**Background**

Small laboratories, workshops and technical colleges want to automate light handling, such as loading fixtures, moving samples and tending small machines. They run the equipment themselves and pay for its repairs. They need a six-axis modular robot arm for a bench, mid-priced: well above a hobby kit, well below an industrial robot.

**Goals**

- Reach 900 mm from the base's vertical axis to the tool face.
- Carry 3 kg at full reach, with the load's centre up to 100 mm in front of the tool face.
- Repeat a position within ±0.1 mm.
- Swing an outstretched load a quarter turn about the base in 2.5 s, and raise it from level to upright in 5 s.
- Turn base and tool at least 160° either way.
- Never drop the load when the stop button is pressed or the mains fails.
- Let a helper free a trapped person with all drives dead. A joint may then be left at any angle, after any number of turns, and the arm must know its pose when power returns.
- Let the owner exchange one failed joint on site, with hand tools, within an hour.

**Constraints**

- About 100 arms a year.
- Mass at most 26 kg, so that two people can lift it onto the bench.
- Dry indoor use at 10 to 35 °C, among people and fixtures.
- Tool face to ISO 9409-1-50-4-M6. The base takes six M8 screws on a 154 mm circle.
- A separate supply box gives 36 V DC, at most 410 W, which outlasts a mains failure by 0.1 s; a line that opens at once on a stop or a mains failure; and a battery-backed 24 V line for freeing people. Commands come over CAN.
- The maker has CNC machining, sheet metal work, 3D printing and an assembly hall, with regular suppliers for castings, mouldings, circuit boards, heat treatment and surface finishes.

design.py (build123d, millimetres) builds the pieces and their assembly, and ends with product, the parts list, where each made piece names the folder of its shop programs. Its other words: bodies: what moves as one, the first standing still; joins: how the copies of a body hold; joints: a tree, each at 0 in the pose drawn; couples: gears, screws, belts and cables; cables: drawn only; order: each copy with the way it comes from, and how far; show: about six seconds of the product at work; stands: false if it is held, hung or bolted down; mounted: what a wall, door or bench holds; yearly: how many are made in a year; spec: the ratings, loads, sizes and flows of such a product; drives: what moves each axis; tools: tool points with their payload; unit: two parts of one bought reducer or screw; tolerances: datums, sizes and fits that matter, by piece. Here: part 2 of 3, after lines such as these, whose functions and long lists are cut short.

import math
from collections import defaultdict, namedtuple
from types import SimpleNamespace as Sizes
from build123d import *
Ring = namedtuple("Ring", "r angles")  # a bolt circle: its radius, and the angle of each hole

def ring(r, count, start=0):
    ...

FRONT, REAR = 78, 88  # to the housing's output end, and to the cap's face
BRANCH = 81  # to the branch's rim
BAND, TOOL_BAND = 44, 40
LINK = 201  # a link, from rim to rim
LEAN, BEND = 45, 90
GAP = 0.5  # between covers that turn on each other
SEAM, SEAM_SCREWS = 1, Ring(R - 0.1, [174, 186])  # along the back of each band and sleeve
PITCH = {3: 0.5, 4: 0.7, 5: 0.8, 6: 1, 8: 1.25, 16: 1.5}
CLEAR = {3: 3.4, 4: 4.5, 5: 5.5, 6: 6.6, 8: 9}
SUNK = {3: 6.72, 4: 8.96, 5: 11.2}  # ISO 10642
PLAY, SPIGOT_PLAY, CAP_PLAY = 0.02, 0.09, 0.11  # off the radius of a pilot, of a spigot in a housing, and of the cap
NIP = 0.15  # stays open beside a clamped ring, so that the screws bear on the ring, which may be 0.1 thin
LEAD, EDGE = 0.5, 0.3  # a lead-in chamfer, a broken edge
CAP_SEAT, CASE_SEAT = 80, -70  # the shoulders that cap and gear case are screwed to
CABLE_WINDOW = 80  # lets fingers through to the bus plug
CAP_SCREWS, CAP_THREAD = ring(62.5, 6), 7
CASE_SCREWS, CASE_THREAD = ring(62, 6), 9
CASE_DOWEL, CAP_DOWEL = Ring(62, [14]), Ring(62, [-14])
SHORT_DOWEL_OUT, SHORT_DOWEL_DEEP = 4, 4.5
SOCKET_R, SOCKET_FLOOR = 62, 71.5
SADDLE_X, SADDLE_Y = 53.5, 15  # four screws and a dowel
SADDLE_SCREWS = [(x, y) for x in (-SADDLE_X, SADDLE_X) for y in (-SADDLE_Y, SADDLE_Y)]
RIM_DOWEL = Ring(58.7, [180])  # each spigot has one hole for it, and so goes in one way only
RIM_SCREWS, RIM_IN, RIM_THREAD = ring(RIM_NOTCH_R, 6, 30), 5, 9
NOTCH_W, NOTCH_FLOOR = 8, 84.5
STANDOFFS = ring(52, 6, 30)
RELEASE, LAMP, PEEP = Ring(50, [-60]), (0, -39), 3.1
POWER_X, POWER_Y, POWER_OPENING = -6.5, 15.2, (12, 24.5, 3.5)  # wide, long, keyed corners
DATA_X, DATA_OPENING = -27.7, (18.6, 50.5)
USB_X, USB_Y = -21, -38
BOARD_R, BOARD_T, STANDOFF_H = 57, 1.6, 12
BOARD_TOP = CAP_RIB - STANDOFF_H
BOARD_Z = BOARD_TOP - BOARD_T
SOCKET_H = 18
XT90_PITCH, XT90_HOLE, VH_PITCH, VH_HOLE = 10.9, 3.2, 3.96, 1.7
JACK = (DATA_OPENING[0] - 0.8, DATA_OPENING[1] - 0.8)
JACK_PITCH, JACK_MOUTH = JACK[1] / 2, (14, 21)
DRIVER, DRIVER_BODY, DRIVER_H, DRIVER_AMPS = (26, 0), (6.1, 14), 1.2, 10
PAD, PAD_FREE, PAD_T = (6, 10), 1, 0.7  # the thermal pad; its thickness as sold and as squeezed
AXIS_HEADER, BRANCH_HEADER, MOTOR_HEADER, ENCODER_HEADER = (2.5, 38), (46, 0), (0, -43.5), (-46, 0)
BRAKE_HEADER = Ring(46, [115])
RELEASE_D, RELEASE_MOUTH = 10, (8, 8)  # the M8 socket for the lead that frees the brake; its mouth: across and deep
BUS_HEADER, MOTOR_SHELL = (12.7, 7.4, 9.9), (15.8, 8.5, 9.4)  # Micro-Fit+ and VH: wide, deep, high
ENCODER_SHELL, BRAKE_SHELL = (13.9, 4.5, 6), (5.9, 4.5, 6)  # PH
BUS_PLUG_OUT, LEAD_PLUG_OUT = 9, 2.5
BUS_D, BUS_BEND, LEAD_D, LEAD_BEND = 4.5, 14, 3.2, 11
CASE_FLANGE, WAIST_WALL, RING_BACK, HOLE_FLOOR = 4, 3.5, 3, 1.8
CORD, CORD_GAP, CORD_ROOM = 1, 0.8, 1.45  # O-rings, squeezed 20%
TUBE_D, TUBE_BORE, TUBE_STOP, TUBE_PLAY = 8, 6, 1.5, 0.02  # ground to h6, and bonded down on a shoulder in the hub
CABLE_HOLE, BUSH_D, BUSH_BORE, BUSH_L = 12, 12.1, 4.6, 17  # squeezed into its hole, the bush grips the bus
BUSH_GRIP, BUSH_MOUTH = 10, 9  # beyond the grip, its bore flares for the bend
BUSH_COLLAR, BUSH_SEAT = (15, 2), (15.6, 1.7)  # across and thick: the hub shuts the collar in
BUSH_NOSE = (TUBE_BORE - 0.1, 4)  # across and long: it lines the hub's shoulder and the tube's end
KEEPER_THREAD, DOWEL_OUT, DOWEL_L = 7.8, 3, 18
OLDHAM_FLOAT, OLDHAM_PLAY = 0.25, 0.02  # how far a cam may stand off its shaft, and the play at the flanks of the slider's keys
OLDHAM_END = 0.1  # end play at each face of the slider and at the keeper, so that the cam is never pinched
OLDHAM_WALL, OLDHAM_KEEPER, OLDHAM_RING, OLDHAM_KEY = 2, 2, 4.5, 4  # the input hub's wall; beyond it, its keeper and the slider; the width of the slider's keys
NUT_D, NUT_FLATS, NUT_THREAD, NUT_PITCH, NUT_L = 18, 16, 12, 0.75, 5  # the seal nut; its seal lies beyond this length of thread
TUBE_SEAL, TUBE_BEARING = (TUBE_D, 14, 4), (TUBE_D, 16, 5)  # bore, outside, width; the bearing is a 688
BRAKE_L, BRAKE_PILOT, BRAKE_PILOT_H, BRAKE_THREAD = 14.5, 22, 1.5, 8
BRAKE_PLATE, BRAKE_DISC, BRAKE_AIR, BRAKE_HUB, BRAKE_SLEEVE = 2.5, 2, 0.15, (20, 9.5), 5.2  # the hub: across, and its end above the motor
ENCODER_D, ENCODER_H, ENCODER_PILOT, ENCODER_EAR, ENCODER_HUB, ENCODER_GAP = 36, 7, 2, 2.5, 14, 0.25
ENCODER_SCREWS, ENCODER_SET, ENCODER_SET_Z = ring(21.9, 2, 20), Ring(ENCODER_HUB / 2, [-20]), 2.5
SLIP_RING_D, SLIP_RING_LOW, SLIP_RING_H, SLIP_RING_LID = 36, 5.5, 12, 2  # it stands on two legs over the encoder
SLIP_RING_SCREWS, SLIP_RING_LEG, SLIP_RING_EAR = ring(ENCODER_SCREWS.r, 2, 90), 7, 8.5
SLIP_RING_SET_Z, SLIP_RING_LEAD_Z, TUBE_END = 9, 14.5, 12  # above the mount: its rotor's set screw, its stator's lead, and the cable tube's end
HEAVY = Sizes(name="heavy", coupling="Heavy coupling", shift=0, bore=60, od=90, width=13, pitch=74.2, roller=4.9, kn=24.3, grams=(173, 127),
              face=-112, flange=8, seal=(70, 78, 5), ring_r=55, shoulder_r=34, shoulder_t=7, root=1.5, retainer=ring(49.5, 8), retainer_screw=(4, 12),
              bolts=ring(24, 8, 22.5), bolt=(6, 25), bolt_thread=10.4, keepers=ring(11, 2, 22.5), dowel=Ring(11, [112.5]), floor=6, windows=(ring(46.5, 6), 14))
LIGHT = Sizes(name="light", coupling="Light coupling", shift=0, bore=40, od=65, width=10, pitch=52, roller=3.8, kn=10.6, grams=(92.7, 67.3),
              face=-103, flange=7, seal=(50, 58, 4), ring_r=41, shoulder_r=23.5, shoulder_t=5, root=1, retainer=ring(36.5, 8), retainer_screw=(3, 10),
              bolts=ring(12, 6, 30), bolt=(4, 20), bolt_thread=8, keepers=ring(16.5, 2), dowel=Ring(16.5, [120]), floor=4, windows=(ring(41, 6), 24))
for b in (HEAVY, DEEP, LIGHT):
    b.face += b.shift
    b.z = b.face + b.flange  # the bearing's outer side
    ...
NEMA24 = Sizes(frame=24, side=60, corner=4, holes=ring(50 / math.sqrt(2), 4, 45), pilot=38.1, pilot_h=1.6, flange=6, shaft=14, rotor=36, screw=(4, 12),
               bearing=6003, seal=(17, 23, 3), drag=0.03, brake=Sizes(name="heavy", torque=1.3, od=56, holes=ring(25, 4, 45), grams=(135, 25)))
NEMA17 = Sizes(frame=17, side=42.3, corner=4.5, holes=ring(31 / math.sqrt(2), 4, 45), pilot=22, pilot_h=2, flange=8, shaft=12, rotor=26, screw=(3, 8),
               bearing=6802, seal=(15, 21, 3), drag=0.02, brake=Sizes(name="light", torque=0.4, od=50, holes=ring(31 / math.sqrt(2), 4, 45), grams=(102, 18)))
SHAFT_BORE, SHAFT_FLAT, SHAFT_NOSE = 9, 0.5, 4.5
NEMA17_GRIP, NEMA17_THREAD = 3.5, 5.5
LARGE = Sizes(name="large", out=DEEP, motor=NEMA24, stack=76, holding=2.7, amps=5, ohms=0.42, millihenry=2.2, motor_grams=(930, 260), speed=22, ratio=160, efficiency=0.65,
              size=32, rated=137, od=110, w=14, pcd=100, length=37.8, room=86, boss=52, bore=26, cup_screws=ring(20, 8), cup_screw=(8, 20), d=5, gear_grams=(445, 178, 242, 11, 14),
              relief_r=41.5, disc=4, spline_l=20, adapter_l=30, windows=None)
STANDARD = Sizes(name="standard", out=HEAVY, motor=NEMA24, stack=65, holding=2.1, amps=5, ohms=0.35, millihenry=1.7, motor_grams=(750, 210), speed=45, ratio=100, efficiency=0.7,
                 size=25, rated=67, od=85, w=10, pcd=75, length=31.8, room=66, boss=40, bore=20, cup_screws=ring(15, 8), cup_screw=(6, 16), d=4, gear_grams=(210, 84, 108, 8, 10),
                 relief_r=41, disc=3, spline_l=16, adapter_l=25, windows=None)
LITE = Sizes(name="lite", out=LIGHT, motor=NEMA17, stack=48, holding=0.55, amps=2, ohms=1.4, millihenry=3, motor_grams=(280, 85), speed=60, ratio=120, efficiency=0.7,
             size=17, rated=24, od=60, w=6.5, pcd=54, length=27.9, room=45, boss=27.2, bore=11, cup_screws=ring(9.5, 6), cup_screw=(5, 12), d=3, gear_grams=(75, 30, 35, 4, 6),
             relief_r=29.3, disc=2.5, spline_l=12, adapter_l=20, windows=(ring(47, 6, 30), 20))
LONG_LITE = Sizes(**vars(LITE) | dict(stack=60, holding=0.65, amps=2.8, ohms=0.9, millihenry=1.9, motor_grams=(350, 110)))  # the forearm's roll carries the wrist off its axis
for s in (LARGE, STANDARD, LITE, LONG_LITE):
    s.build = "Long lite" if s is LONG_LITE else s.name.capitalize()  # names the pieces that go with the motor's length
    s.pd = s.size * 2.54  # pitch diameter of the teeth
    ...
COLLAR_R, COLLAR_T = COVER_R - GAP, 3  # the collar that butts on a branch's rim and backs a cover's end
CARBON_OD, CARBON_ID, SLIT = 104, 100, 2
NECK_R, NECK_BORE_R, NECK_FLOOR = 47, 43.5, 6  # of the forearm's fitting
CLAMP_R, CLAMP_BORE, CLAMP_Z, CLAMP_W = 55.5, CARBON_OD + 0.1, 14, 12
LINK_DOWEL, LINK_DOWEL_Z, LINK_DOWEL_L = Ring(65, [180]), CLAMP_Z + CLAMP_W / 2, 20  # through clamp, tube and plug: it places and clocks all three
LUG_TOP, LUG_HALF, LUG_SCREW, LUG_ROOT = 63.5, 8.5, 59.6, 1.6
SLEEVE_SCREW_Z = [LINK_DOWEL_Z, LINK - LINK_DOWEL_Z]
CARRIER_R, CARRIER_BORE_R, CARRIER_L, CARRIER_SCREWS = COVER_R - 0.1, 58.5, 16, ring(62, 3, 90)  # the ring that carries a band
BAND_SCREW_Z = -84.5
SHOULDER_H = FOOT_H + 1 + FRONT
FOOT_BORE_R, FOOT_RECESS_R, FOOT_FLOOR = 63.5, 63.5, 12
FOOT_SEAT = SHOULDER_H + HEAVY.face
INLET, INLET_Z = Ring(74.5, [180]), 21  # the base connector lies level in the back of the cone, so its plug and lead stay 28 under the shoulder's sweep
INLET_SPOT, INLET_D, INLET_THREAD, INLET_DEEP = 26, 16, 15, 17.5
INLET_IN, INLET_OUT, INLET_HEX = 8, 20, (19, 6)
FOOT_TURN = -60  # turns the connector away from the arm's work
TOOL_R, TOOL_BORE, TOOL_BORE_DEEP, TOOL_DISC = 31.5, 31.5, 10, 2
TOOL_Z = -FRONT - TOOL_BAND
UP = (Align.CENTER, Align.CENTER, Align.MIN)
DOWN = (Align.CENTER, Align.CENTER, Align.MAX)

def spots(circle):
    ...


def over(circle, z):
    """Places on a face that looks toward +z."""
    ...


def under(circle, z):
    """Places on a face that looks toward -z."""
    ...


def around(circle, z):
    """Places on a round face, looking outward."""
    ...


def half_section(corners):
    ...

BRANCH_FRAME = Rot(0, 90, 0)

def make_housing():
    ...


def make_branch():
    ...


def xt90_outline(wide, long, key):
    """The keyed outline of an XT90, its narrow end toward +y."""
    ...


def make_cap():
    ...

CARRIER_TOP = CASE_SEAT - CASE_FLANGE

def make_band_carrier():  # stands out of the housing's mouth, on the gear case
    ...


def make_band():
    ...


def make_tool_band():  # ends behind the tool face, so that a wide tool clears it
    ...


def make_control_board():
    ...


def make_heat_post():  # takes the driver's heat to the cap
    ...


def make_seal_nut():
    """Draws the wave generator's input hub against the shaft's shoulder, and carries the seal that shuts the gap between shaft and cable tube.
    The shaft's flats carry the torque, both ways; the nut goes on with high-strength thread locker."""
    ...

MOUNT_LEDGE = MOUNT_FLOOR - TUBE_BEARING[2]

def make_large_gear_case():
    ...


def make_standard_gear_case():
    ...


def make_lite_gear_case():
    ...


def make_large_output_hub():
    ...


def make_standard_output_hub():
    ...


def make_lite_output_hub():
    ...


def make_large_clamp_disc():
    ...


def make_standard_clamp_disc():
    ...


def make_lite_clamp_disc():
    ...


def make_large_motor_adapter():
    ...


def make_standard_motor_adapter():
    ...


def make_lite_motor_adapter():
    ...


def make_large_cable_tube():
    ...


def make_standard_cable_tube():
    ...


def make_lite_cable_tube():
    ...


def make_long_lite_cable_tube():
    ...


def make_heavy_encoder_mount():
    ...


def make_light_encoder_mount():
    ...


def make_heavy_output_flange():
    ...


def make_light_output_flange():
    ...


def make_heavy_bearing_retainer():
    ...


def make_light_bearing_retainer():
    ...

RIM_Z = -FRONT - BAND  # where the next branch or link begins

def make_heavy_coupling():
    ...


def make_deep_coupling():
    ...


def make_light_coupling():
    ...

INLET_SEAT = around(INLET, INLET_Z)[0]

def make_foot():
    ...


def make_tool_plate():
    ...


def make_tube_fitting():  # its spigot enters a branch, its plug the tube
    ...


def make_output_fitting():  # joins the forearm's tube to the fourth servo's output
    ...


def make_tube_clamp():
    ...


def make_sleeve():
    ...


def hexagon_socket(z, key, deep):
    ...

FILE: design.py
def make_countersunk_screw(d, length):
    with BuildPart() as screw:
        revolve(half_section([(0, -length), (d / 2, -length, 0.1 * d), (d / 2, (d - SUNK[d]) / 2), (SUNK[d] / 2, 0), (0, 0)]), Axis.Z)
        extrude(hexagon_socket(0, d / 2 + 0.5, 0.44 * d), d, mode=Mode.SUBTRACT)
    return screw.part


def make_set_screw(d, length):
    with BuildPart() as screw:
        revolve(half_section([(0, -length), (d / 2, -length, 0.12 * d), (d / 2, 0), (0, 0)]), Axis.Z)
        extrude(hexagon_socket(0, d / 2, 0.39 * length), d, mode=Mode.SUBTRACT)
    return screw.part


def make_dowel(d, length):
    with BuildPart() as pin:
        revolve(half_section([(0, 0), (d / 2, 0, 0.1 * d), (d / 2, length, 0.1 * d), (0, length)]), Axis.Z)
    return pin.part


def make_standoff():
    with BuildPart() as standoff:
        extrude(hexagon_socket(STANDOFF_H, 5.5, STANDOFF_H), STANDOFF_H)
        Cylinder(1.5, STANDOFF_H + 6, align=UP)
        Hole(1.5, 6)
    return standoff.part


def make_o_ring(bore):
    with BuildPart() as cord:
        Torus((bore + CORD) / 2, CORD / 2)
    return cord.part


def make_cable_bush():
    collar, thick, nose, tip = BUSH_COLLAR[0] / 2, BUSH_COLLAR[1], BUSH_NOSE[0] / 2, BUSH_NOSE[1]
    with BuildPart() as bush:
        revolve(half_section([(BUSH_BORE / 2, tip), (nose, tip, EDGE), (nose, 0), (collar, 0), (collar, -thick), (BUSH_D / 2, -thick), (BUSH_D / 2, -BUSH_L, 1),
                              (BUSH_MOUTH / 2, -BUSH_L), (BUSH_BORE / 2, -BUSH_GRIP)]), Axis.Z)
    return bush.part


def make_lip_seal(size):  # as it sits; as sold, its case is 0.3 over the bore and its lip 1 under the shaft
    r, outer, w = size[0] / 2, size[1] / 2, size[2]
    lip, case = 0.25 * (outer - r), 0.3 * (outer - r)
    with BuildPart() as seal:
        revolve(half_section([(r + lip, 0), (outer, 0, EDGE), (outer, w, EDGE), (outer - case, w), (outer - case, case), (r + 1.8 * lip, case), (r + lip, w - 0.6), (r, w - 1.4)]), Axis.Z)
    return seal.part


def make_tube_bearing_outer_ring():
    with BuildPart() as race:
        revolve(half_section([(5.5, 0), (TUBE_BEARING[1] / 2, 0, EDGE), (TUBE_BEARING[1] / 2, TUBE_BEARING[2], EDGE), (5.5, TUBE_BEARING[2])]), Axis.Z)
    return race.part


def make_tube_bearing_inner_ring():
    with BuildPart() as race:
        Cylinder(5.3, TUBE_BEARING[2], align=UP)
        Hole(TUBE_BEARING[0] / 2)
    return race.part


def make_outer_ring(b):
    p, h, c = b.pitch / 2 + 0.25, b.roller * 0.707, b.width / 2
    with BuildPart() as race:  # the V is the rollers' track
        revolve(half_section([(p, 0), (b.od / 2, 0, LEAD), (b.od / 2, b.width, LEAD), (p, b.width), (p, c + h), (p + h, c), (p, c - h)]), Axis.Z)
    return race.part


def make_inner_ring(b):
    p, h, c = b.pitch / 2, b.roller * 0.707, b.width / 2
    with BuildPart() as race:  # the row of crossed rollers is one ridge on this ring
        revolve(half_section([(b.bore / 2, 0, LEAD), (p - 0.25, 0), (p - 0.25, c - h), (p, c - h), (p + h, c), (p, c + h), (p - 0.25, c + h), (p - 0.25, b.width), (b.bore / 2, b.width, LEAD)]), Axis.Z)
    return race.part


def make_circular_spline(s):
    with BuildPart() as spline:  # its fine teeth, and the flexspline's, are smooth faces
        revolve(half_section([(0.501 * s.pd, s.seat), (s.od / 2, s.seat, 0.01 * s.od), (s.od / 2, s.top, 0.01 * s.od), (0.501 * s.pd, s.top)]), Axis.Z)
        with Locations(*over(s.spline_holes, s.top)):
            Hole(s.d / 2 + 0.25)
    return spline.part


def make_flexspline(s):
    r, t, low, boss = 0.4965 * s.pd, 0.012 * s.pd, s.out.cup_face, s.boss / 2
    with BuildPart() as cup:
        revolve(half_section([(s.bore / 2, low, LEAD), (boss, low), (boss, low + t / 2), (r - 4 * t, low + t / 2), (r - t / 2, low + 4 * t), (r - t / 2, s.seat - t), (r, s.seat), (r, s.top), (r - 1.5 * t, s.top),
                              (r - 1.5 * t, low + 4.5 * t), (r - 4.5 * t, low + 1.5 * t), (boss, low + 1.5 * t), (boss, low + s.boss_t), (s.bore / 2, low + s.boss_t)]), Axis.Z)
        with Locations(*over(s.cup_screws, low)):
            Hole(CLEAR[s.cup_screw[0]] / 2)
    return cup.part


def flatted(m, z):
    """The section of a motor's shaft, with its two flats."""
    with BuildSketch(Plane.XY.offset(z)) as sketch:
        Circle(m.shaft / 2)
        Rectangle(m.shaft - 2 * SHAFT_FLAT, 2 * m.shaft, mode=Mode.INTERSECT)
    return sketch.sketch


def oldham_keys(s, z, turn, play=0):
    """Two keys, or with play their slots, in line across the slider's face."""
    with BuildSketch(Plane.XY.offset(z)) as sketch:
        Circle(s.hub_r + OLDHAM_RING + (OLDHAM_FLOAT if play else 0))
        Circle(s.hub_r + (0 if play else OLDHAM_FLOAT), mode=Mode.SUBTRACT)
        Rectangle(s.pd, OLDHAM_KEY + 2 * play, rotation=turn, mode=Mode.INTERSECT)
    return sketch.sketch


def make_wave_generator(s):
    """Floats on its input hub and centres itself in the flexspline; the slider drives it by two slots in its web."""
    ball, mid, r, face = 0.07 * s.pd, 0.41 * s.pd, 0.475 * s.pd, s.cam_face  # the thin bearing and its cam are round here; the cam is an ellipse
    bore, low, high = s.hub_r + OLDHAM_FLOAT, s.web_z + OLDHAM_END, s.slider_z - OLDHAM_END
    with BuildPart() as cam:
        revolve(half_section([(bore, low), (bore + OLDHAM_KEEPER, low), (bore + OLDHAM_KEEPER, s.seat), (r, s.seat, LEAD), (r, face), (mid + 0.4 * ball, face), (mid + 0.4 * ball, s.seat + s.w / 2),
                              (mid - 0.4 * ball, s.seat + s.w / 2), (mid - 0.4 * ball, face), (bore + OLDHAM_RING, face), (bore + OLDHAM_RING, high), (bore, high)]), Axis.Z)
        with Locations(*over(ring(mid, 23), s.seat + s.w / 2)):
            Sphere(ball / 2)
        extrude(oldham_keys(s, high, 90, OLDHAM_PLAY), -s.key_h, mode=Mode.SUBTRACT)
    return cam.part


def make_oldham_slider(s):
    with BuildPart() as slider:
        with Locations((0, 0, s.slider_z)):
            Cylinder(s.hub_r + OLDHAM_RING, s.collar_z - s.slider_z, align=UP)
            Hole(s.hub_r + OLDHAM_FLOAT)
        extrude(oldham_keys(s, s.slider_z, 90), -s.key_h)
        extrude(oldham_keys(s, s.collar_z, 0), s.key_h)
    return slider.part


def make_input_hub(s):  # the washer and ring that keep the cam on it are one flange here
    keeper, collar, low = s.hub_r + OLDHAM_KEEPER, s.hub_r + OLDHAM_RING, s.collar_z + OLDHAM_END
    with BuildPart() as hub:
        revolve(half_section([(0, s.seat), (keeper, s.seat), (keeper, s.web_z), (s.hub_r, s.web_z), (s.hub_r, low), (collar, low), (collar, s.cam_face, EDGE), (0, s.cam_face)]), Axis.Z)
        extrude(oldham_keys(s, low, 0, OLDHAM_PLAY), s.key_h, mode=Mode.SUBTRACT)
        extrude(flatted(s.motor, s.seat), s.w, mode=Mode.SUBTRACT)
    return hub.part


def make_stator(s):
    m = s.motor
    with BuildPart() as body:
        with BuildSketch(Plane.XY.offset(s.motor_z)) as square:
            Rectangle(m.side, m.side)
            chamfer(square.vertices(), m.corner)
        extrude(amount=s.stack)
        with Locations((0, 0, s.motor_rear)):
            Cylinder(BRAKE_PILOT / 2 - PLAY, BRAKE_PILOT_H, align=UP)
        with Locations((0, 0, s.motor_z)):
            Cylinder(m.pilot / 2, m.pilot_h, align=DOWN)
            Hole(m.seal[0] / 2 + 0.1)
        with Locations((0, 0, s.motor_z + s.stack / 2)):
            Cylinder(m.rotor / 2 + 0.15, s.stack - 18, mode=Mode.SUBTRACT)
        if m is NEMA24:  # holes through the flange, and channels along the corners for the screws' heads
            with BuildSketch(Plane.XY.offset(s.motor_z + m.flange)):
                with PolarLocations(m.holes.r + 5, 4, 45):
                    SlotCenterToCenter(10, 9.6)
            extrude(amount=s.stack, mode=Mode.SUBTRACT)
        with Locations(*under(m.holes, s.motor_z)):
            Hole(*((CLEAR[4] / 2, m.flange) if m is NEMA24 else (1.5, NEMA17_THREAD)))
        with Locations(*over(m.brake.holes, s.motor_rear)):
            Hole(1.5, BRAKE_THREAD)
    return body.part


def make_rotor(s):
    m, shoulder, core = s.motor, s.cam_face, (s.motor_z + 9.5, s.motor_rear - 9.5)
    journal, nose, tail = m.seal[0] / 2, s.seat - SHAFT_NOSE, s.motor_rear + BRAKE_HUB[1]
    with BuildPart() as rotor:
        revolve(half_section([(0, shoulder), (journal, shoulder, EDGE), (journal, core[0]), (m.rotor / 2, core[0]), (m.rotor / 2, core[1]), (journal, core[1]), (journal, s.motor_rear), (0, s.motor_rear)]), Axis.Z)
        extrude(flatted(m, s.motor_rear), tail - s.motor_rear)
        extrude(flatted(m, nose), shoulder - nose)
        revolve(half_section([(NUT_THREAD / 2 - LEAD, nose), (journal, nose), (journal, s.seat + LEAD), (NUT_THREAD / 2, s.seat + LEAD), (NUT_THREAD / 2, nose + LEAD)]), Axis.Z, mode=Mode.SUBTRACT)
        Hole(SHAFT_BORE / 2)
    return rotor.part


def brake_disc_r(brake):
    return brake.holes.r - BRAKE_SLEEVE / 2 - 0.3


def make_brake_body(brake):  # four sleeves carry the screws' pull past the disc; plate, armature, springs and coil are one piece here
    with BuildPart() as body:
        Cylinder(brake.od / 2, BRAKE_PLATE, align=UP)
        with Locations((0, 0, BRAKE_L)):
            Cylinder(brake.od / 2, BRAKE_L - BRAKE_PLATE - BRAKE_DISC - 2 * BRAKE_AIR, align=DOWN)
        with Locations(*over(brake.holes, 0)):
            Cylinder(BRAKE_SLEEVE / 2, BRAKE_L, align=UP)
            Hole(CLEAR[3] / 2)
        Hole(BRAKE_PILOT / 2)
    return body.part


def make_brake_disc(m):  # as it runs, with the coil on
    with BuildPart() as disc:
        with Locations((0, 0, BRAKE_PLATE + BRAKE_AIR)):
            Cylinder(brake_disc_r(m.brake), BRAKE_DISC, align=UP)
        with Locations((0, 0, BRAKE_HUB[1])):
            Cylinder(BRAKE_HUB[0] / 2, BRAKE_HUB[1] - BRAKE_PILOT_H - GAP, align=DOWN)
        extrude(flatted(m, 0), BRAKE_L, mode=Mode.SUBTRACT)
    return disc.part


def make_encoder_body():
    with BuildPart() as body:
        with Locations((0, 0, -ENCODER_PILOT)):
            Cylinder(ENCODER_D / 2, ENCODER_H, align=UP)
        with BuildSketch():
            SlotCenterToCenter(2 * ENCODER_SCREWS.r, 7, rotation=ENCODER_SCREWS.angles[0])
        extrude(amount=ENCODER_EAR)
        Hole(ENCODER_HUB / 2 + ENCODER_GAP)
        with Locations(*over(ENCODER_SCREWS, 0)):
            Hole(CLEAR[3] / 2)
        with Locations(*around(Ring(ENCODER_D / 2, ENCODER_SET.angles), ENCODER_SET_Z)):  # the way to the hub's set screw
            Hole(CLEAR[3] / 2, ENCODER_D / 2)
    return body.part


def make_encoder_hub():
    with BuildPart() as hub:
        with Locations((0, 0, GAP - ENCODER_PILOT)):
            Cylinder(ENCODER_HUB / 2, ENCODER_H - GAP, align=UP)
        Hole(TUBE_D / 2)
        with Locations(*around(ENCODER_SET, ENCODER_SET_Z)):
            Hole(1.5, ENCODER_HUB / 2)
    return hub.part


def make_slip_ring_stator():
    with BuildPart() as body:
        with Locations((0, 0, SLIP_RING_LOW)):
            Cylinder(SLIP_RING_D / 2, SLIP_RING_H, align=UP)
        with BuildSketch(Plane.XY.offset(SLIP_RING_LOW)):
            SlotCenterToCenter(2 * SLIP_RING_SCREWS.r, SLIP_RING_LEG, rotation=SLIP_RING_SCREWS.angles[0])
        extrude(amount=SLIP_RING_EAR - SLIP_RING_LOW)
        with Locations(*over(SLIP_RING_SCREWS, 0)):
            Cylinder(SLIP_RING_LEG / 2, SLIP_RING_LOW, align=UP)
            Hole(CLEAR[3] / 2)
        with Locations(Pos(0, 0, SLIP_RING_LOW) * Rot(180, 0, 0)):
            Hole(ENCODER_HUB / 2 + ENCODER_GAP, SLIP_RING_H - SLIP_RING_LID)
        with Locations(*around(Ring(SLIP_RING_D / 2, ENCODER_SET.angles), SLIP_RING_SET_Z)):  # the way to the rotor's set screw
            Hole(CLEAR[3] / 2, SLIP_RING_D / 2)
    return body.part


def make_slip_ring_rotor():  # the cable tube carries it, and its lead leaves down that tube; tracks and brushes are left out
    with BuildPart() as hub:
        top = SLIP_RING_LOW + SLIP_RING_H - SLIP_RING_LID - ENCODER_GAP
        revolve(half_section([(TUBE_D / 2, SLIP_RING_LOW, EDGE), (ENCODER_HUB / 2, SLIP_RING_LOW), (ENCODER_HUB / 2, top), (0, top), (0, TUBE_END + GAP), (TUBE_D / 2, TUBE_END + GAP)]), Axis.Z)
        with Locations(*around(ENCODER_SET, SLIP_RING_SET_Z)):
            Hole(1.5, ENCODER_HUB / 2)
    return hub.part


def make_release_socket():  # shell and insert are one piece here
    wide, deep = RELEASE_MOUTH
    with BuildPart() as socket:
        Cylinder(RELEASE_D / 2, SOCKET_H, align=UP)
        with Locations((0, 0, SOCKET_H)):
            Hole(wide / 2, deep)
        with Locations((0, 0, SOCKET_H - deep)):
            Cylinder(2.6, deep - 1, align=UP)
        with Locations(*over(ring(1.5, 3), SOCKET_H - 1)):
            Hole(0.5, 6)
    return socket.part


def make_power_socket():
    with BuildPart() as shell:
        with BuildSketch():
            Polygon(*xt90_outline(10.4, 22, 3), align=None)
        extrude(amount=SOCKET_H)
        with BuildSketch(Plane.XY.offset(SOCKET_H)):
            Polygon(*xt90_outline(8.6, 20.2, 2.5), align=None)
        extrude(amount=-11, mode=Mode.SUBTRACT)
        with GridLocations(0, XT90_PITCH, 1, 2):
            Hole(2.25)
    return shell.part


def make_power_contacts():
    with BuildPart() as pins:
        with GridLocations(0, XT90_PITCH, 1, 2):
            Cylinder(2.25, SOCKET_H - 0.5, align=UP)
            Cylinder(XT90_HOLE / 2 - 0.1, BOARD_T + 1.5, align=DOWN)
        with Locations((0, 0, SOCKET_H)):
            with GridLocations(0, XT90_PITCH, 1, 2):
                Hole(1.1, 8)
    return pins.part


def make_data_jack():  # two single jacks, here one block in one shield that fills the cap's opening
    with BuildPart() as jack:
        Box(JACK[0] - 1, JACK[1] - 1, SOCKET_H - 0.5, align=UP)
        with Locations((0, 0, SOCKET_H)):
            with GridLocations(0, JACK_PITCH, 1, 2):
                Box(*JACK_MOUTH, 3, align=DOWN, mode=Mode.SUBTRACT)
                Box(6.9, 11.9, 15, align=DOWN, mode=Mode.SUBTRACT)  # 8P8C plug
                with Locations((-4.5, 0)):
                    Box(3, 6.2, 15, align=DOWN, mode=Mode.SUBTRACT)  # and its latch
    return jack.part


def make_data_jack_shield():
    with BuildPart() as shield:
        with BuildSketch():
            RectangleRounded(*JACK, 1.2)
        extrude(amount=SOCKET_H)
        Box(JACK[0] - 1, JACK[1] - 1, SOCKET_H - 0.5, align=UP, mode=Mode.SUBTRACT)
        with GridLocations(0, JACK_PITCH, 1, 2):
            Box(*JACK_MOUTH, SOCKET_H, align=UP, mode=Mode.SUBTRACT)
    return shield.part


def make_usb_socket():
    with BuildPart() as socket:
        Box(3.9, 7.7, 9.5, align=UP)
        with Locations((0, 0, 9.5)):
            Box(3.1, 6.9, 6, align=DOWN, mode=Mode.SUBTRACT)
    return socket.part


def make_header(size):
    """A shrouded header with its mouth toward +z, a slot for the plug's key and a window for its catch."""
    wide, deep, high = size
    with BuildPart() as header:
        Box(wide, deep, high, align=UP)
        with Locations((0, 0, 2)):
            Box(wide - 1.6, deep - 1.6, high, align=UP, mode=Mode.SUBTRACT)
            with Locations((0, deep / 2)):
                Box(2.1, 2, high, align=UP, mode=Mode.SUBTRACT)
        with Locations((0, -deep / 2, high - 2)):
            Box(3, 2, 1.2, mode=Mode.SUBTRACT)
    return header.part


def make_plug(size, out):
    wide, deep, high = size
    with BuildPart() as plug:
        with Locations((0, 0, 2)):
            Box(wide - 1.7, deep - 1.7, high + out - 2, align=UP)
            with Locations((0, deep / 2 - 0.6)):
                Box(2, 1, high - 2, align=UP)
        with Locations((0, 0.85 - deep / 2, high - 2)):
            Box(2.6, 0.8, 1)
    return plug.part


def make_driver_chip():
    with BuildPart() as chip:
        Box(*DRIVER_BODY, DRIVER_H, align=UP)
    return chip.part


def make_thermal_pad():
    with BuildPart() as pad:
        Box(*PAD, PAD_FREE, align=UP)
    return pad.part


PIPE_D, PIPE_L = 3, 16.5


def make_light_pipe():
    with BuildPart() as pipe:
        Cylinder(PIPE_D / 2, PIPE_L, align=DOWN)
    return pipe.part


def make_base_connector():
    flats, high = INLET_HEX
    with BuildPart() as inlet:
        extrude(hexagon_socket(high, flats, high), high)
        Cylinder(INLET_D / 2, INLET_IN, align=DOWN)
        Cylinder(8.5, INLET_OUT, align=UP)  # M17 x 1, for the plug's nut
        with Locations((0, 0, INLET_OUT)):
            Hole(7, 10)
        with Locations(*over(ring(4.5, 9), INLET_OUT - 10)):
            Cylinder(0.5, 7, align=UP)
    return inlet.part


# ---------------------------------------------------------------- the arm, in its pose
X, Y, Z = Vector(1, 0, 0), Vector(0, 1, 0), Vector(0, 0, 1)
OFFSET = BRANCH + BAND + FRONT  # from one servo to the one on its output
UPPER_ARM, FOREARM = 2 * BRANCH + LINK, FRONT + BAND + LINK + BRANCH
ALONG_UPPER, ALONG_FORE = Z.rotate(Axis.Y, -LEAN), Z.rotate(Axis.Y, BEND - LEAN)
C1 = Z * SHOULDER_H
C2 = C1 + Y * OFFSET
C3 = C2 + ALONG_UPPER * UPPER_ARM
C4 = C3 - Y * OFFSET
C5 = C4 + ALONG_FORE * FOREARM
C6 = C5 + Y * OFFSET


def servo(joint, size, centre, branch, cap, output_x, case_body, output_body):
    return Sizes(joint=joint, s=size, centre=centre, frame=Plane(centre, branch, cap).location, out=Plane(centre, output_x, cap).location,
                 case=case_body, output=output_body, rotor=f"{joint} rotor")


SERVOS = J1, J2, J3, J4, J5, J6 = [
    servo("J1 base", STANDARD, C1, Y, Z, X.rotate(Axis.Z, FOOT_TURN), "shoulder", "base"),
    servo("J2 shoulder", LARGE, C2, ALONG_UPPER, Y, Z, "upper arm", "shoulder"),
    servo("J3 elbow", STANDARD, C3, -ALONG_UPPER, Y, -ALONG_FORE, "upper arm", "elbow"),
    servo("J4 forearm roll", LONG_LITE, C4, Y, -ALONG_FORE, -Y, "elbow", "forearm"),
    servo("J5 wrist pitch", LITE, C5, -ALONG_FORE, -Y, Z, "forearm", "wrist"),
    servo("J6 tool roll", LITE, C6, -Y, Z, X, "wrist", "tool"),
]

PLACES, BODIES, JOINS, ORDER = defaultdict(list), defaultdict(list, base=[]), [], []


def put(piece, body, frame, places=(Pos(),)):
    """Adds a copy of the piece at each place in the frame, and gives their names."""
    names = []
    for place in places:
        PLACES[piece].append(frame * place)
        names.append(f"{piece}-{len(PLACES[piece])}")
    BODIES[body] += names
    return names


def point(frame, *xyz):
    return [round(v, 3) for v in (frame * Pos(*xyz)).position]


def way(frame, *xyz):
    return [round(v, 6) for v in (frame * Pos(*xyz)).position - frame.position]


def step(names, frame=None, side=1, travel=60):
    """A step of the order: the copies come along the frame's z, from its + or - side."""
    return {"put": names, "from": way(frame, 0, 0, side), "travel": travel} if frame else {"put": names}


def screw_in(kind, size, body, frame, places):
    """Screws at the places, as steps: one for all that are parallel."""
    steps = defaultdict(list)
    for place in places:
        steps[tuple(way(frame * place, 0, 0, 1))] += put(f"{kind} screw M{size[0]}x{size[1]}", body, frame, [place])
    return [{"put": names, "from": list(side), "travel": size[1] + 8} for side, names in steps.items()]


def group(name, *steps):
    ORDER.append({"group": name, "steps": list(steps)})
    return [f"@{name}"]


def join(how, piece, *others):
    JOINS.extend([other, piece[0], how] for names in others for other in names)


def fit_gear(j):
    """Bearing, hub and gear set in their case."""
    s, b, f, o = j.s, j.s.out, j.frame, j.out
    size, weight = s.name.capitalize(), b.name.capitalize()
    hub = put(f"{size} output hub", j.output, o)
    bearing = put(f"{weight} bearing outer ring", j.case, f, [Pos(0, 0, b.z)]) + put(f"{weight} bearing inner ring", j.output, o, [Pos(0, 0, b.z)])
    dowel = put("Dowel 3x18", j.output, o, over(b.dowel, b.face - DOWEL_OUT))
    flange = put(f"{weight} output flange", j.output, o, [Pos(0, 0, b.shift)])
    if j is not J6:  # the bus ends at the last servo
        bush = put("Cable bush", j.output, o, [Pos(0, 0, b.hub_end)])
        join("press", flange, bush)
        flange = group(f"{j.joint} flange", step(flange), step(bush, f))
    output = group(f"{j.joint} output", step(hub), step(dowel, f, -1), step(bearing, f, -1), step(flange, f, -1), *screw_in("Countersunk", (3, 16), j.output, o, under(b.keepers, b.face)))
    retainer, seal = put(f"{weight} bearing retainer", j.case, f, [Pos(0, 0, b.shift)]), put(f"{weight} lip seal", j.case, f, [Pos(0, 0, b.retainer_face)])
    sealed = group(f"{j.joint} retainer", step(retainer), step(seal, f, -1))
    j.tube = put(f"{s.build} cable tube", j.output, o, [Pos(0, 0, s.tube_z)])
    j.flexspline = put(f"{size} flexspline", j.output, o)
    join("press", hub, dowel)
    join("glue", hub, j.tube)
    join("press", retainer, seal)
    return [step(put(f"{size} gear case", j.case, f)), step(output, f, -1),
            step(put(f"O ring {b.od}x1", j.case, f, [Pos(0, 0, b.retainer_back + CORD_GAP / 2)]), f, -1), step(sealed, f, -1),
            *screw_in("Countersunk", b.retainer_screw, j.case, f, under(b.retainer, b.retainer_face)),
            step(j.flexspline, f), step(put(f"{size} clamp disc", j.output, o), f),
            *screw_in("Cap", s.cup_screw, j.output, o, over(s.cup_screws, b.cup_face + s.boss_t + s.disc)),
            step(j.tube, f), step(put(f"{size} circular spline", j.case, f), f),
            *screw_in("Cap", (s.d, s.spline_l), j.case, f, over(s.spline_screws, s.top))]


BELOW = Rot(180, 0, 0)


def fit_motor(j):
    """Motor, adapter and wave generator go into the gear as one, with their two seals."""
    s, m, f = j.s, j.s.motor, j.frame
    size = s.name.capitalize()
    j.motor = put(f"{s.build} motor stator", j.case, f) + put(f"{s.build} motor rotor", j.rotor, f)
    j.wave = put(f"{size} wave generator", j.rotor, f)
    oldham = put(f"{size} input hub", j.rotor, f) + put(f"{size} Oldham slider", j.rotor, f)
    adapter, shaft_seal = put(f"{size} motor adapter", j.case, f), put(f"Shaft seal {m.seal[0]}", j.case, f, [Pos(0, 0, s.seal_top) * BELOW])
    nut, tube_seal = put("Seal nut", j.rotor, f, [Pos(0, 0, s.seat)]), put(f"Shaft seal {TUBE_D}", j.rotor, f, [Pos(0, 0, s.seat - NUT_L) * BELOW])
    join("press", adapter, shaft_seal)
    join("press", nut, tube_seal)
    sealed = group(f"{j.joint} nut", step(nut), step(tube_seal, f, -1))
    seats = over(m.holes, s.motor_z + m.flange) if m is NEMA24 else under(m.holes, s.motor_z - NEMA17_GRIP)
    motor = group(f"{j.joint} motor", step(adapter), step(shaft_seal, f), step(j.motor, f), *screw_in("Cap", m.screw, j.case, f, seats), step(oldham + j.wave, f, -1), step(sealed, f, -1))
    return [step(put(f"O ring {s.od}x1", j.case, f, [Pos(0, 0, s.seat + s.w / 2 + NIP - CORD_GAP / 2)]), f), step(motor, f, travel=140),
            *screw_in("Cap", (s.d, s.adapter_l), j.case, f, over(s.adapter_screws, s.motor_z))]

def fit_rear(j):
    """Brake, tube bearing, encoder and slip ring stand on the motor's rear, each piloted by the one before. The slip ring's inner lead goes down the tube ahead of it."""
    s, brake, f = j.s, j.s.motor.brake, j.frame
    weight, rear, top = brake.name.capitalize(), [Pos(0, 0, s.motor_rear)], f * Pos(0, 0, s.encoder_z)
    unit = put(f"{weight} brake body", j.case, f, rear) + put(f"{weight} brake disc", j.rotor, f, rear)
    mount, ledge = put(f"{weight} encoder mount", j.case, f, [Pos(0, 0, s.brake_rear)]), [Pos(0, 0, s.brake_rear + MOUNT_LEDGE)]
    bearing = put("Tube bearing outer ring", j.case, f, ledge) + put("Tube bearing inner ring", j.output, f, ledge)
    steps = [step(unit, f), step(mount, f), step(bearing, f), *screw_in("Cap", (3, 25), j.case, top, over(brake.holes, 0)),
             step(put("Encoder body", j.case, top) + put("Encoder hub", j.output, top), f), *screw_in("Cap", (3, 6), j.case, top, over(ENCODER_SCREWS, ENCODER_EAR)),
             *screw_in("Set", (3, 3), j.output, top, around(ENCODER_SET, ENCODER_SET_Z))]
    if j is not J6:
        steps += [step(put("Slip ring stator", j.case, top) + put("Slip ring rotor", j.output, top), f), *screw_in("Cap", (3, 12), j.case, top, over(SLIP_RING_SCREWS, SLIP_RING_EAR)),
                  *screw_in("Set", (3, 3), j.output, top, around(ENCODER_SET, SLIP_RING_SET_Z))]
    return steps


AXIS_PORT = Pos(AXIS_HEADER[0], AXIS_HEADER[1] + BUS_HEADER[2] / 2, BOARD_Z - BUS_HEADER[1] / 2) * Rot(90, 0, 0) * Rot(0, 0, 180)
BRANCH_PORT = Pos(*BRANCH_HEADER, BOARD_Z) * Rot(0, 0, 90) * BELOW
MOTOR_PORT = Pos(*MOTOR_HEADER, BOARD_Z) * BELOW
ENCODER_PORT = Pos(*ENCODER_HEADER, BOARD_Z) * Rot(0, 0, 90) * BELOW
BRAKE_PORT = Pos(*spots(BRAKE_HEADER)[0], BOARD_Z) * BELOW


def fit_cap(j):
    """The board with its sockets and plugs hangs under the cap."""
    f, body = j.frame, j.case
    board = put("Control board", body, f, [Pos(0, 0, BOARD_Z)])
    power = [Pos(POWER_X, POWER_Y, BOARD_TOP), Pos(POWER_X, -POWER_Y, BOARD_TOP) * Rot(0, 0, 180)]
    data = [Pos(DATA_X, 0, BOARD_TOP)]
    above = [put("Power socket", body, f, [place]) + put("Power contacts", body, f, [place]) for place in power]
    above += [put("Release socket", body, f, over(RELEASE, BOARD_TOP))]
    above += [put("Data jack", body, f, data) + put("Data jack shield", body, f, data), put("USB socket", body, f, [Pos(USB_X, USB_Y, BOARD_TOP)]), put("Driver chip", body, f, [Pos(*DRIVER, BOARD_TOP)])]
    ports = [("Motor", MOTOR_PORT), ("Encoder", ENCODER_PORT), ("Brake", BRAKE_PORT), ("Bus", AXIS_PORT), ("Bus", BRANCH_PORT)]
    headers = [put(f"{kind} header", body, f, [port]) for kind, port in ports]
    plugs = [put(f"{kind} plug", body, f, [port]) for kind, port in ports[:3 if j is J6 else 4]]
    j.branch_header = headers[-1]
    pad = put("Thermal pad", body, f, [Pos(*DRIVER, BOARD_TOP + DRIVER_H)])
    join("solder", board, *(names[-1:] for names in above), *headers)
    join("glue", above[-1], pad)  # the pad only clings by its own tack, and the post holds it down
    for shell, contacts in above[:2]:
        join("press", [shell], [contacts])  # bought as one, the shell moulded round its contacts
    for header, plug in zip(headers, plugs):
        join("snap", header, plug)
    # These plugs are on the ends of the servo's own leads, and go in last, with the filled cap held over the housing
    filled = group(f"{j.joint} board", step(board), *(step(names, f) for names in above), step(sum(headers, []), f, -1), step(pad, f),
                   *(step(plug, f * port, travel=12) for plug, (_, port) in zip(plugs, ports)))
    cap, post = put("Cap", body, f), put("Heat post", body, f, [Pos(*DRIVER, BOARD_TOP + DRIVER_H + PAD_T)])
    pipe = put("Light pipe", body, f, [Pos(*LAMP, REAR)])
    join("glue", cap, post, pipe)
    return group(f"{j.joint} cap", step(cap), step(post, f, -1), step(pipe, f), step(put("Standoff", body, f, over(STANDOFFS, BOARD_TOP)), f, -1), step(filled, f, -1),
                 *screw_in("Cap", (3, 6), body, f, under(STANDOFFS, BOARD_Z)))


def fit_servo(j, cover=None, seam_turn=0):
    """A servo, built aside and still open; its band is turned so that the seam lies at the back."""
    f, body, fork = j.frame, j.case, j.frame * BRANCH_FRAME
    drive = group(f"{j.joint} drive", *fit_gear(j), *fit_motor(j), *fit_rear(j))
    housing, branch = put("Housing", body, f), put("Branch", body, fork)
    saddle_dowel = put("Dowel 4x12", body, fork, [Pos(SADDLE_X, 0, SOCKET_FLOOR - 12)])
    rim_dowel = put("Dowel 3x8", body, fork, over(RIM_DOWEL, SOCKET_FLOOR - SHORT_DOWEL_OUT))
    case_dowel, cap_dowel = (put("Dowel 3x8", body, f, over(circle, seat - SHORT_DOWEL_OUT)) for circle, seat in ((CASE_DOWEL, CASE_SEAT), (CAP_DOWEL, CAP_SEAT)))
    join("press", housing, saddle_dowel, case_dowel, cap_dowel)
    join("press", branch, rim_dowel)
    steps = [step(housing), step(saddle_dowel, fork), step(branch, fork, travel=90),
             *screw_in("Countersunk", (5, 14), body, fork, [Pos(x, y, SOCKET_FLOOR) for x, y in SADDLE_SCREWS]),
             step(rim_dowel, fork), step(cap_dowel, f), step(case_dowel, f, -1), step(drive, f, -1, 150), *screw_in("Cap", (4, 12), body, f, under(CASE_SCREWS, CASE_SEAT - CASE_FLANGE))]
    if cover:
        turned = f * Rot(0, 0, seam_turn)
        steps += [step(put("Band carrier", body, turned), f, -1), *screw_in("Cap", (3, 20), body, f, under(CARRIER_SCREWS, CARRIER_TOP - CARRIER_L)),
                  step(put(cover, body, turned), f, -1), *screw_in("Countersunk", (3, 8), body, turned, around(SEAM_SCREWS, BAND_SCREW_Z))]
    return steps


def close_servo(j):
    """The cap goes on for good. The neighbour's length of bus is plugged in through the branch, just before the two are joined."""
    f, body = j.frame, j.case
    steps = [step(fit_cap(j), f), *screw_in("Cap", (3, 10), body, f, over(CAP_SCREWS, NOTCH_FLOOR))]
    plug = put("Bus plug", body, f, [BRANCH_PORT])
    join("snap", j.branch_header, plug)
    return [*steps, {"put": plug, "path": [way(f, 0, 0, -CABLE_WINDOW / 2), way(f, BRANCH, 0, 0)]}]


def output_screws(j, floor):
    b = j.s.out
    return screw_in("Cap", b.bolt, j.output, j.out, under(b.bolts, b.face - floor))


def coupled(j, seam_turn):
    """A servo with its band and its coupling."""
    return [*fit_servo(j, "Band", seam_turn), step(put(j.s.out.coupling, j.output, j.out), j.frame, -1), *output_screws(j, j.s.out.floor), *close_servo(j)]


def rim_screws(j):
    return screw_in("Countersunk", (4, 12), j.case, j.frame * BRANCH_FRAME, around(RIM_SCREWS, BRANCH - RIM_IN))


def fit_link(body, root, first_fitting, turn=0):
    """A carbon tube, bonded, dowelled and clamped on its two fittings, under its sleeve. The far fitting is turned to suit its servo's dowel."""
    tip = root * Pos(0, 0, LINK) * Rot(180, 0, 0)
    tube = put("Link tube", body, root)
    steps = [step(tube)]
    for end, fitting in ((root, first_fitting), (tip, put("Tube fitting", body, tip * Rot(0, 0, turn)))):
        clamp = put("Tube clamp", body, end, [Pos(0, 0, CLAMP_Z)])
        place = end * around(LINK_DOWEL, LINK_DOWEL_Z)[0]
        dowel = put(f"Dowel 4x{LINK_DOWEL_L}", body, place, [BELOW])
        join("glue", tube, fitting)
        join("clamp", tube, clamp)
        join("press", clamp, dowel)
        steps += [step(clamp, end, -1), step(fitting, end, -1), step(dowel, place, travel=30),
                  *screw_in("Cap", (4, 16), body, end, [Pos(LUG_SCREW, LUG_HALF, CLAMP_Z + CLAMP_W / 2) * Rot(-90, 0, 0)])]
    # At the first build a sleeve slides on from the end; its seam lets it come off sideways later.
    return group(f"{body} link", *steps, step(put("Sleeve", body, root), root, travel=LINK + 30),
                 *screw_in("Countersunk", (3, 6), body, root, [place for z in SLEEVE_SCREW_Z for place in around(SEAM_SCREWS, z)]))


UPPER_ROOT = Plane(C2 + ALONG_UPPER * BRANCH, -Y, ALONG_UPPER).location
FORE_ROOT = Plane(C4 - ALONG_FORE * RIM_Z, -Y, ALONG_FORE).location
FOOT_FRAME = Rot(0, 0, FOOT_TURN)
INLET_PLACE = FOOT_FRAME * INLET_SEAT

foot = group("foot", step(put("Foot", "base", FOOT_FRAME)), step(put("Base connector", "base", INLET_PLACE), INLET_PLACE))
base = group("base", *fit_servo(J1), step(foot, J1.frame, -1), *output_screws(J1, FOOT_SEAT - FOOT_FLOOR), *close_servo(J1))
shoulder = group("J2 servo", *coupled(J2, 120))
upper_link = fit_link("upper arm", UPPER_ROOT, put("Tube fitting", "upper arm", UPPER_ROOT))
elbow = group("J3 servo", *coupled(J3, 0))
roll = group("J4 servo", *fit_servo(J4, "Band", 120), *close_servo(J4))
fore_link = fit_link("forearm", FORE_ROOT, put("Output fitting", "forearm", J4.out), 180)
pitch = group("J5 servo", *coupled(J5, 120))
hand = group("J6 servo", *fit_servo(J6, "Tool band"), step(put("Tool plate", "tool", J6.out), J6.frame, -1), *output_screws(J6, LIGHT.face - TOOL_Z - TOOL_BORE_DEEP), *close_servo(J6))
ORDER += [step(base),
          step(shoulder, J1.frame * BRANCH_FRAME), *rim_screws(J1),
          step(upper_link, UPPER_ROOT), *rim_screws(J2),
          step(elbow, UPPER_ROOT), *rim_screws(J3),
          step(roll, J3.frame, -1), *rim_screws(J4),
          step(fore_link, FORE_ROOT), *output_screws(J4, NECK_FLOOR),
          step(pitch, FORE_ROOT), *rim_screws(J5),
          step(hand, J5.frame, -1), *rim_screws(J6)]


# ---------------------------------------------------------------- cables
# Each lead has a loop at its plug, so that no pull reaches the plug and a cap lifts 70 clear with its board still connected.
def run(body, frame, stations):
    return [[body, point(frame, *at), way(frame, *heading.normalized())] for at, heading in stations]


def back(route):
    return [[body, at, [-v for v in heading]] for body, at, heading in reversed(route)]


def to_the_slip_ring(j):
    """From the board over the slip ring, and round a falling loop into its stator."""
    (x, y, z), b = point(AXIS_PORT, 0, 0, BUS_HEADER[2] + BUS_PLUG_OUT), BUS_BEND + 1
    low, end, side = j.s.encoder_z + SLIP_RING_LEAD_Z, -SLIP_RING_D / 2, x + 2 * b
    fall, slope = (z - low) / 5, Z * (z - low) / (4 * b)
    return run(j.case, j.frame, [((x, y, z), -Y), ((x + b, y - b, z), X), ((side, y - 2 * b, z - fall), -Y - slope), ((side, end, z - 2 * fall), -Y - slope),
                                 ((side / 2, end - side / 2, z - 4 * fall), -X - slope), ((0, end, low), Y)])


def down_the_axis(j):
    """From the slip ring's rotor through the cable tube to the bush in the output. All three turn as one, so the joint neither twists nor bends it."""
    return run(j.output, j.frame, [((0, 0, j.s.encoder_z + TUBE_END + GAP), -Z), ((0, 0, j.s.out.face + 1), -Z)])


def out_the_branch(j):
    (x, _, z), b = point(BRANCH_PORT, 0, 0, BUS_HEADER[2] + BUS_PLUG_OUT), BUS_BEND
    return run(j.case, j.frame, [((x, 0, z), -Z), ((x, b, z - b), Y), ((x, 2 * b, z - 2 * b), -Z), ((x, 2 * b, -b), -Z), ((x, b, -2 * b), -Y), ((x, 0, -b), Z), ((x + b, 0, 0), X)])


def to_the_inlet():
    """Along under the foot's floor, between two bolts, and up through the slot."""
    low, end = FOOT_SEAT - BUS_BEND, INLET.r - INLET_IN
    rise = (INLET_Z - low) / 2
    reach = math.sqrt(BUS_BEND**2 - (BUS_BEND - rise) ** 2)
    return run("base", FOOT_FRAME * Rot(0, 0, INLET.angles[0]), [((0, 0, FOOT_SEAT), -Z), ((BUS_BEND, 0, low), X), ((end - 2 * reach, 0, low), X),
                                                                 ((end - reach, 0, low + rise), X * (BUS_BEND - rise) + Z * reach), ((end, 0, INLET_Z), X)])


def lead(j, r, z, port, size):
    """From the side of the motor, brake or encoder, round a loop and up to its plug."""
    x, y, top = point(port, 0, 0, size[2] + LEAD_PLUG_OUT)
    f, far, b = j.frame * Rot(0, 0, math.degrees(math.atan2(y, x))), math.hypot(x, y), LEAD_BEND
    return run(j.case, f, [((r, 0, z), X), ((far - b, 0, z), X), ((far, b, z), Y), ((far, 2 * b, z - b), -Z), ((far, b, z - 2 * b), -Y), ((far, -b, z - 2 * b), -Y),
                           ((far, -2 * b, z - b), Z), ((far, -2 * b, top - 2 * b), Z), ((far, -b, top - b), Y), ((far, 0, top), Z)])


BUS = [back(down_the_axis(J1) + to_the_inlet()), out_the_branch(J1) + back(down_the_axis(J2)), out_the_branch(J2) + back(out_the_branch(J3)),
       *(down_the_axis(a) + back(out_the_branch(b)) for a, b in ((J3, J4), (J4, J5), (J5, J6))), *(to_the_slip_ring(j) for j in SERVOS[:-1])]
LEADS = [route for j in SERVOS for route in (lead(j, j.s.motor.side / 2, j.s.motor_rear - 6, MOTOR_PORT, MOTOR_SHELL), lead(j, j.s.motor.brake.od / 2, j.s.brake_rear - 4, BRAKE_PORT, BRAKE_SHELL),
                                             lead(j, ENCODER_D / 2, j.s.encoder_z + ENCODER_SET_Z, ENCODER_PORT, ENCODER_SHELL))]


# ---------------------------------------------------------------- the list of pieces
BLACK, GREY, BRIGHT = "black anodised", "#434345 matt paint", "aluminium"
AL6061, AL7075 = "aluminium 6061-T6", "aluminium 7075-T6"


def made(name, material=AL6061, finish=BRIGHT):
    return {name: {"folder": name.lower().replace(" ", "_"), "material": material, "finish": finish}}


def bought(name, what, material, finish, grams, **more):
    return {name: {"bought": what, "material": material, "finish": finish, "grams": grams, **more}}


def threads(d, places, deep, male=False, pitch=None):
    return [{"male": male, "d": d, "pitch": pitch or PITCH[d], "from": point(place, 0, 0, 0), "to": point(place, 0, 0, -deep)} for place in places]


def lip_seal(name, size):
    return bought(name, "rotary shaft seal {} x {} x {}, single lip, nbr".format(*size), "rubber", "black rubber", round(size[0] * size[2] / 45))


PIECES = {}
for name in ("Foot", "Housing", "Branch", "Cap", "Tube fitting", "Output fitting", "Deep coupling", "Tool plate"):
    PIECES |= made(name, finish=BLACK)
for name in ("Band", "Tool band", "Sleeve"):
    PIECES |= made(name, "ABS", GREY)
PIECES |= made("Band carrier", "ABS", "black plastic") | made("Tube clamp", AL7075, "silver anodised") | made("Heat post") | made("Control board", "FR4", "black plastic")
PIECES |= made("Seal nut", "steel C45", "blackened steel")
for b in (HEAVY, LIGHT):
    weight, unit = b.name.capitalize(), f"crossed roller bearing {b.bore} x {b.od} x {b.width}, split outer ring, {b.kn} kN"
    PIECES |= made(f"{weight} output flange", AL7075, "grey anodised") | made(f"{weight} bearing retainer") | made(f"{weight} coupling", finish=BLACK)
    PIECES |= bought(f"{weight} bearing outer ring", unit, "bearing steel", "ground steel", b.grams[0]) | bought(f"{weight} bearing inner ring", unit, "bearing steel", "ground steel", b.grams[1])
    PIECES |= lip_seal(f"{weight} lip seal", b.seal)
for s in (LARGE, STANDARD, LITE):
    size = s.name.capitalize()
    gear = f"strain wave reducer, cup component set {s.size}, {s.ratio} to 1, {s.rated} N m, with Oldham coupling, bore {s.motor.shaft} with two flats"
    PIECES |= made(f"{size} gear case") | made(f"{size} output hub", AL7075) | made(f"{size} motor adapter") | made(f"{size} clamp disc", "steel C45", "blackened steel")
    PIECES |= bought(f"{size} circular spline", gear, "cast iron", "grey steel", s.gear_grams[0]) | bought(f"{size} flexspline", gear, "alloy steel", "bright steel", s.gear_grams[1])
    PIECES |= bought(f"{size} wave generator", gear, "bearing steel", "bright steel", s.gear_grams[2])
    PIECES |= bought(f"{size} Oldham slider", gear, "alloy steel", "blackened steel", s.gear_grams[3]) | bought(f"{size} input hub", gear, "alloy steel", "bright steel", s.gear_grams[4])
for s in (LARGE, STANDARD, LITE, LONG_LITE):
    size, m = s.build, s.motor
    motor = (f"NEMA stepper motor {m.frame}, {m.side:.0f} x {s.stack}, hollow shaft {m.shaft} x {SHAFT_BORE}, {s.holding} N m, {s.amps} A, {s.ohms} ohm, {s.millihenry} mH, "
             f"double ended, locked front bearing {m.bearing}-2RS")
    PIECES |= made(f"{size} cable tube", "stainless steel 304", "stainless steel")
    PIECES |= bought(f"{size} motor stator", motor, "laminated steel", "black paint", s.motor_grams[0],
                     threads=threads(3, over(m.brake.holes, s.motor_rear), BRAKE_THREAD) + (threads(3, under(m.holes, s.motor_z), NEMA17_THREAD) if m is NEMA17 else []))
    PIECES |= bought(f"{size} motor rotor", motor, "steel", "ground steel", s.motor_grams[1], threads=threads(NUT_THREAD, [Pos(0, 0, s.seat + LEAD)], SHAFT_NOSE + LEAD, True, NUT_PITCH))
for m in (NEMA24, NEMA17):
    weight, unit = m.brake.name.capitalize(), f"spring-applied brake {m.brake.torque} N m, thin type, 24 V, holds open on 1.4 W, bore {m.shaft} with two flats, {m.brake.od} x {BRAKE_L}"
    PIECES |= bought(f"{weight} brake body", unit, "steel", "zinc steel", m.brake.grams[0]) | bought(f"{weight} brake disc", unit, "steel", "blackened steel", m.brake.grams[1])
    PIECES |= made(f"{weight} encoder mount") | lip_seal(f"Shaft seal {m.seal[0]}", m.seal)
ENCODER = "hollow-shaft absolute encoder 36, inductive, bore 8, 18 bit, SPI, 3.3 V"
SLIP_RING = f"pancake slip ring {SLIP_RING_D} x {SLIP_RING_H}, bore {TUBE_D}, 2 x 15 A and 4 x 2 A, 60 V, gold on gold, with leads"
XT90, RJ45 = "XT90 board socket, vertical, 40 A", "RJ45 double jack, vertical, shielded"
PIECES |= {
    **bought("Link tube", f"carbon fibre tube {CARBON_OD} x {CARBON_ID} x {LINK - 2 * COLLAR_T}, ends slit and drilled", "carbon fibre", "black plastic", 192),
    **bought("Cable bush", f"silicone rubber collar bush for a {CABLE_HOLE} mm hole, bore {BUSH_BORE}, {BUSH_L + BUSH_NOSE[1]} long", "silicone", "black rubber", 1.9),
    **lip_seal(f"Shaft seal {TUBE_D}", TUBE_SEAL),
    "Tube bearing outer ring": {"bought": "BEARING 688"}, "Tube bearing inner ring": {"bought": "BEARING 688"},
    **bought("Encoder body", ENCODER, "aluminium", "aluminium", 16),
    **bought("Encoder hub", ENCODER, "brass", "brass", 5, threads=threads(3, around(ENCODER_SET, ENCODER_SET_Z), 3)),
    **bought("Slip ring stator", SLIP_RING, "PBT", "black plastic", 20),
    **bought("Slip ring rotor", SLIP_RING, "brass", "brass", 10, threads=threads(3, around(ENCODER_SET, SLIP_RING_SET_Z), 3)),
    **bought("Release socket", "M8 female board socket, 3 contacts, vertical, snap-in", "brass", "nickel", 5),
    **bought("Power socket", XT90, "PA6", "black plastic", 3), **bought("Power contacts", XT90, "brass", "gold", 4),
    **bought("Data jack", RJ45, "PBT", "black plastic", 9), **bought("Data jack shield", RJ45, "brass", "nickel", 3),
    **bought("USB socket", "USB mini-B socket, vertical", "brass", "nickel", 1),
    **bought("Driver chip", f"DRV8462DDV stepper driver, 65 V, {DRIVER_AMPS} A, HTSSOP-44, cooled from the top", "epoxy", "black plastic", 0.3),
    **bought("Thermal pad", f"thermal pad {PAD[0]} x {PAD[1]} x {PAD_FREE}, 12 W/mK", "silicone", "blue rubber", 0.2),
    **bought("Light pipe", f"light pipe {PIPE_D} x {PIPE_L}", "PC", "white plastic", 0.2),
    **bought("Bus header", "Micro-Fit+ header, 2 x 3, 13 A", "PA6", "black plastic", 1.3), **bought("Bus plug", "Micro-Fit+ crimp plug, 2 x 3, 13 A", "PA6", "black plastic", 1.3),
    **bought("Motor header", "JST VH header, 4 pins, 10 A", "PA6", "white plastic", 1.3), **bought("Motor plug", "JST VH crimp plug, 4 pins, 10 A", "PA6", "white plastic", 1.3),
    **bought("Encoder header", "JST PH header, 6 pins, 2 A", "PA6", "white plastic", 0.4), **bought("Encoder plug", "JST PH crimp plug, 6 pins, 2 A", "PA6", "white plastic", 0.4),
    **bought("Brake header", "JST PH header, 2 pins, 2 A", "PA6", "white plastic", 0.2), **bought("Brake plug", "JST PH crimp plug, 2 pins, 2 A", "PA6", "white plastic", 0.2),
    **bought("Standoff", f"male-female hexagon standoff M3 x {STANDOFF_H} + 6, 5.5 across flats, black steel", "steel", "blackened steel", 2.4,
             threads=threads(3, [BELOW], 6) + threads(3, [Pos(0, 0, STANDOFF_H + 6)], 6, male=True)),
    **bought("Base connector", "M17 hybrid panel plug, 4 power pins 14 A and 5 signal pins, thread M16 x 1.5", "brass", "nickel", 30, threads=threads(INLET_D, [Pos()], INLET_IN, male=True)),
}
STANDARDS = {"Cap screw": "ISO4762", "Countersunk screw": "ISO10642", "Set screw": "ISO4026", "Dowel": "ISO2338", "O ring": "ORING"}
for name in PLACES:
    kind, _, size = name.rpartition(" ")
    if kind in STANDARDS:
        PIECES[name] = {"bought": f"{STANDARDS[kind]} {size}"}


def copies(piece, shape):
    return [place * shape for place in PLACES[piece]]


if __name__ == "__main__":
    assembly = Compound(children=[
        *copies("Foot", make_foot()),  # Foot
        *copies("Housing", make_housing()),  # Housing
        *copies("Branch", make_branch()),  # Branch
        *copies("Cap", make_cap()),  # Cap
        *copies("Tube fitting", make_tube_fitting()),  # Tube fitting
        *copies("Output fitting", make_output_fitting()),  # Output fitting
        *copies("Tool plate", make_tool_plate()),  # Tool plate
        *copies("Band", make_band()),  # Band
        *copies("Tool band", make_tool_band()),  # Tool band
        *copies("Sleeve", make_sleeve()),  # Sleeve
        *copies("Band carrier", make_band_carrier()),  # Band carrier
        *copies("Tube clamp", make_tube_clamp()),  # Tube clamp
        *copies("Heat post", make_heat_post()),  # Heat post
        *copies("Control board", make_control_board()),  # Control board
        *copies("Heavy output flange", make_heavy_output_flange()),  # Heavy output flange
        *copies("Heavy bearing retainer", make_heavy_bearing_retainer()),  # Heavy bearing retainer
        *copies("Heavy coupling", make_heavy_coupling()),  # Heavy coupling
        *copies("Deep coupling", make_deep_coupling()),  # Deep coupling
        *copies("Heavy encoder mount", make_heavy_encoder_mount()),  # Heavy encoder mount
        *copies("Light output flange", make_light_output_flange()),  # Light output flange
        *copies("Light bearing retainer", make_light_bearing_retainer()),  # Light bearing retainer
        *copies("Light coupling", make_light_coupling()),  # Light coupling
        *copies("Light encoder mount", make_light_encoder_mount()),  # Light encoder mount
        *copies("Seal nut", make_seal_nut()),  # Seal nut
        *copies("Large gear case", make_large_gear_case()),  # Large gear case
        *copies("Large output hub", make_large_output_hub()),  # Large output hub
        *copies("Large motor adapter", make_large_motor_adapter()),  # Large motor adapter
        *copies("Large clamp disc", make_large_clamp_disc()),  # Large clamp disc
        *copies("Large cable tube", make_large_cable_tube()),  # Large cable tube
        *copies("Standard gear case", make_standard_gear_case()),  # Standard gear case
        *copies("Standard output hub", make_standard_output_hub()),  # Standard output hub
        *copies("Standard motor adapter", make_standard_motor_adapter()),  # Standard motor adapter
        *copies("Standard clamp disc", make_standard_clamp_disc()),  # Standard clamp disc
        *copies("Standard cable tube", make_standard_cable_tube()),  # Standard cable tube
        *copies("Lite gear case", make_lite_gear_case()),  # Lite gear case
        *copies("Lite output hub", make_lite_output_hub()),  # Lite output hub
        *copies("Lite motor adapter", make_lite_motor_adapter()),  # Lite motor adapter
        *copies("Lite clamp disc", make_lite_clamp_disc()),  # Lite clamp disc
        *copies("Lite cable tube", make_lite_cable_tube()),  # Lite cable tube
        *copies("Long lite cable tube", make_long_lite_cable_tube()),  # Long lite cable tube
        *copies("Heavy bearing outer ring", make_outer_ring(HEAVY)),  # Heavy bearing outer ring
        *copies("Heavy bearing inner ring", make_inner_ring(HEAVY)),  # Heavy bearing inner ring
        *copies("Heavy lip seal", make_lip_seal(HEAVY.seal)),  # Heavy lip seal
        *copies("Light bearing outer ring", make_outer_ring(LIGHT)),  # Light bearing outer ring
        *copies("Light bearing inner ring", make_inner_ring(LIGHT)),  # Light bearing inner ring
        *copies("Light lip seal", make_lip_seal(LIGHT.seal)),  # Light lip seal
        *copies("Large circular spline", make_circular_spline(LARGE)),  # Large circular spline
        *copies("Large flexspline", make_flexspline(LARGE)),  # Large flexspline
        *copies("Large wave generator", make_wave_generator(LARGE)),  # Large wave generator
        *copies("Large Oldham slider", make_oldham_slider(LARGE)),  # Large Oldham slider
        *copies("Large input hub", make_input_hub(LARGE)),  # Large input hub
        *copies("Large motor stator", make_stator(LARGE)),  # Large motor stator
        *copies("Large motor rotor", make_rotor(LARGE)),  # Large motor rotor
        *copies("Standard circular spline", make_circular_spline(STANDARD)),  # Standard circular spline
        *copies("Standard flexspline", make_flexspline(STANDARD)),  # Standard flexspline
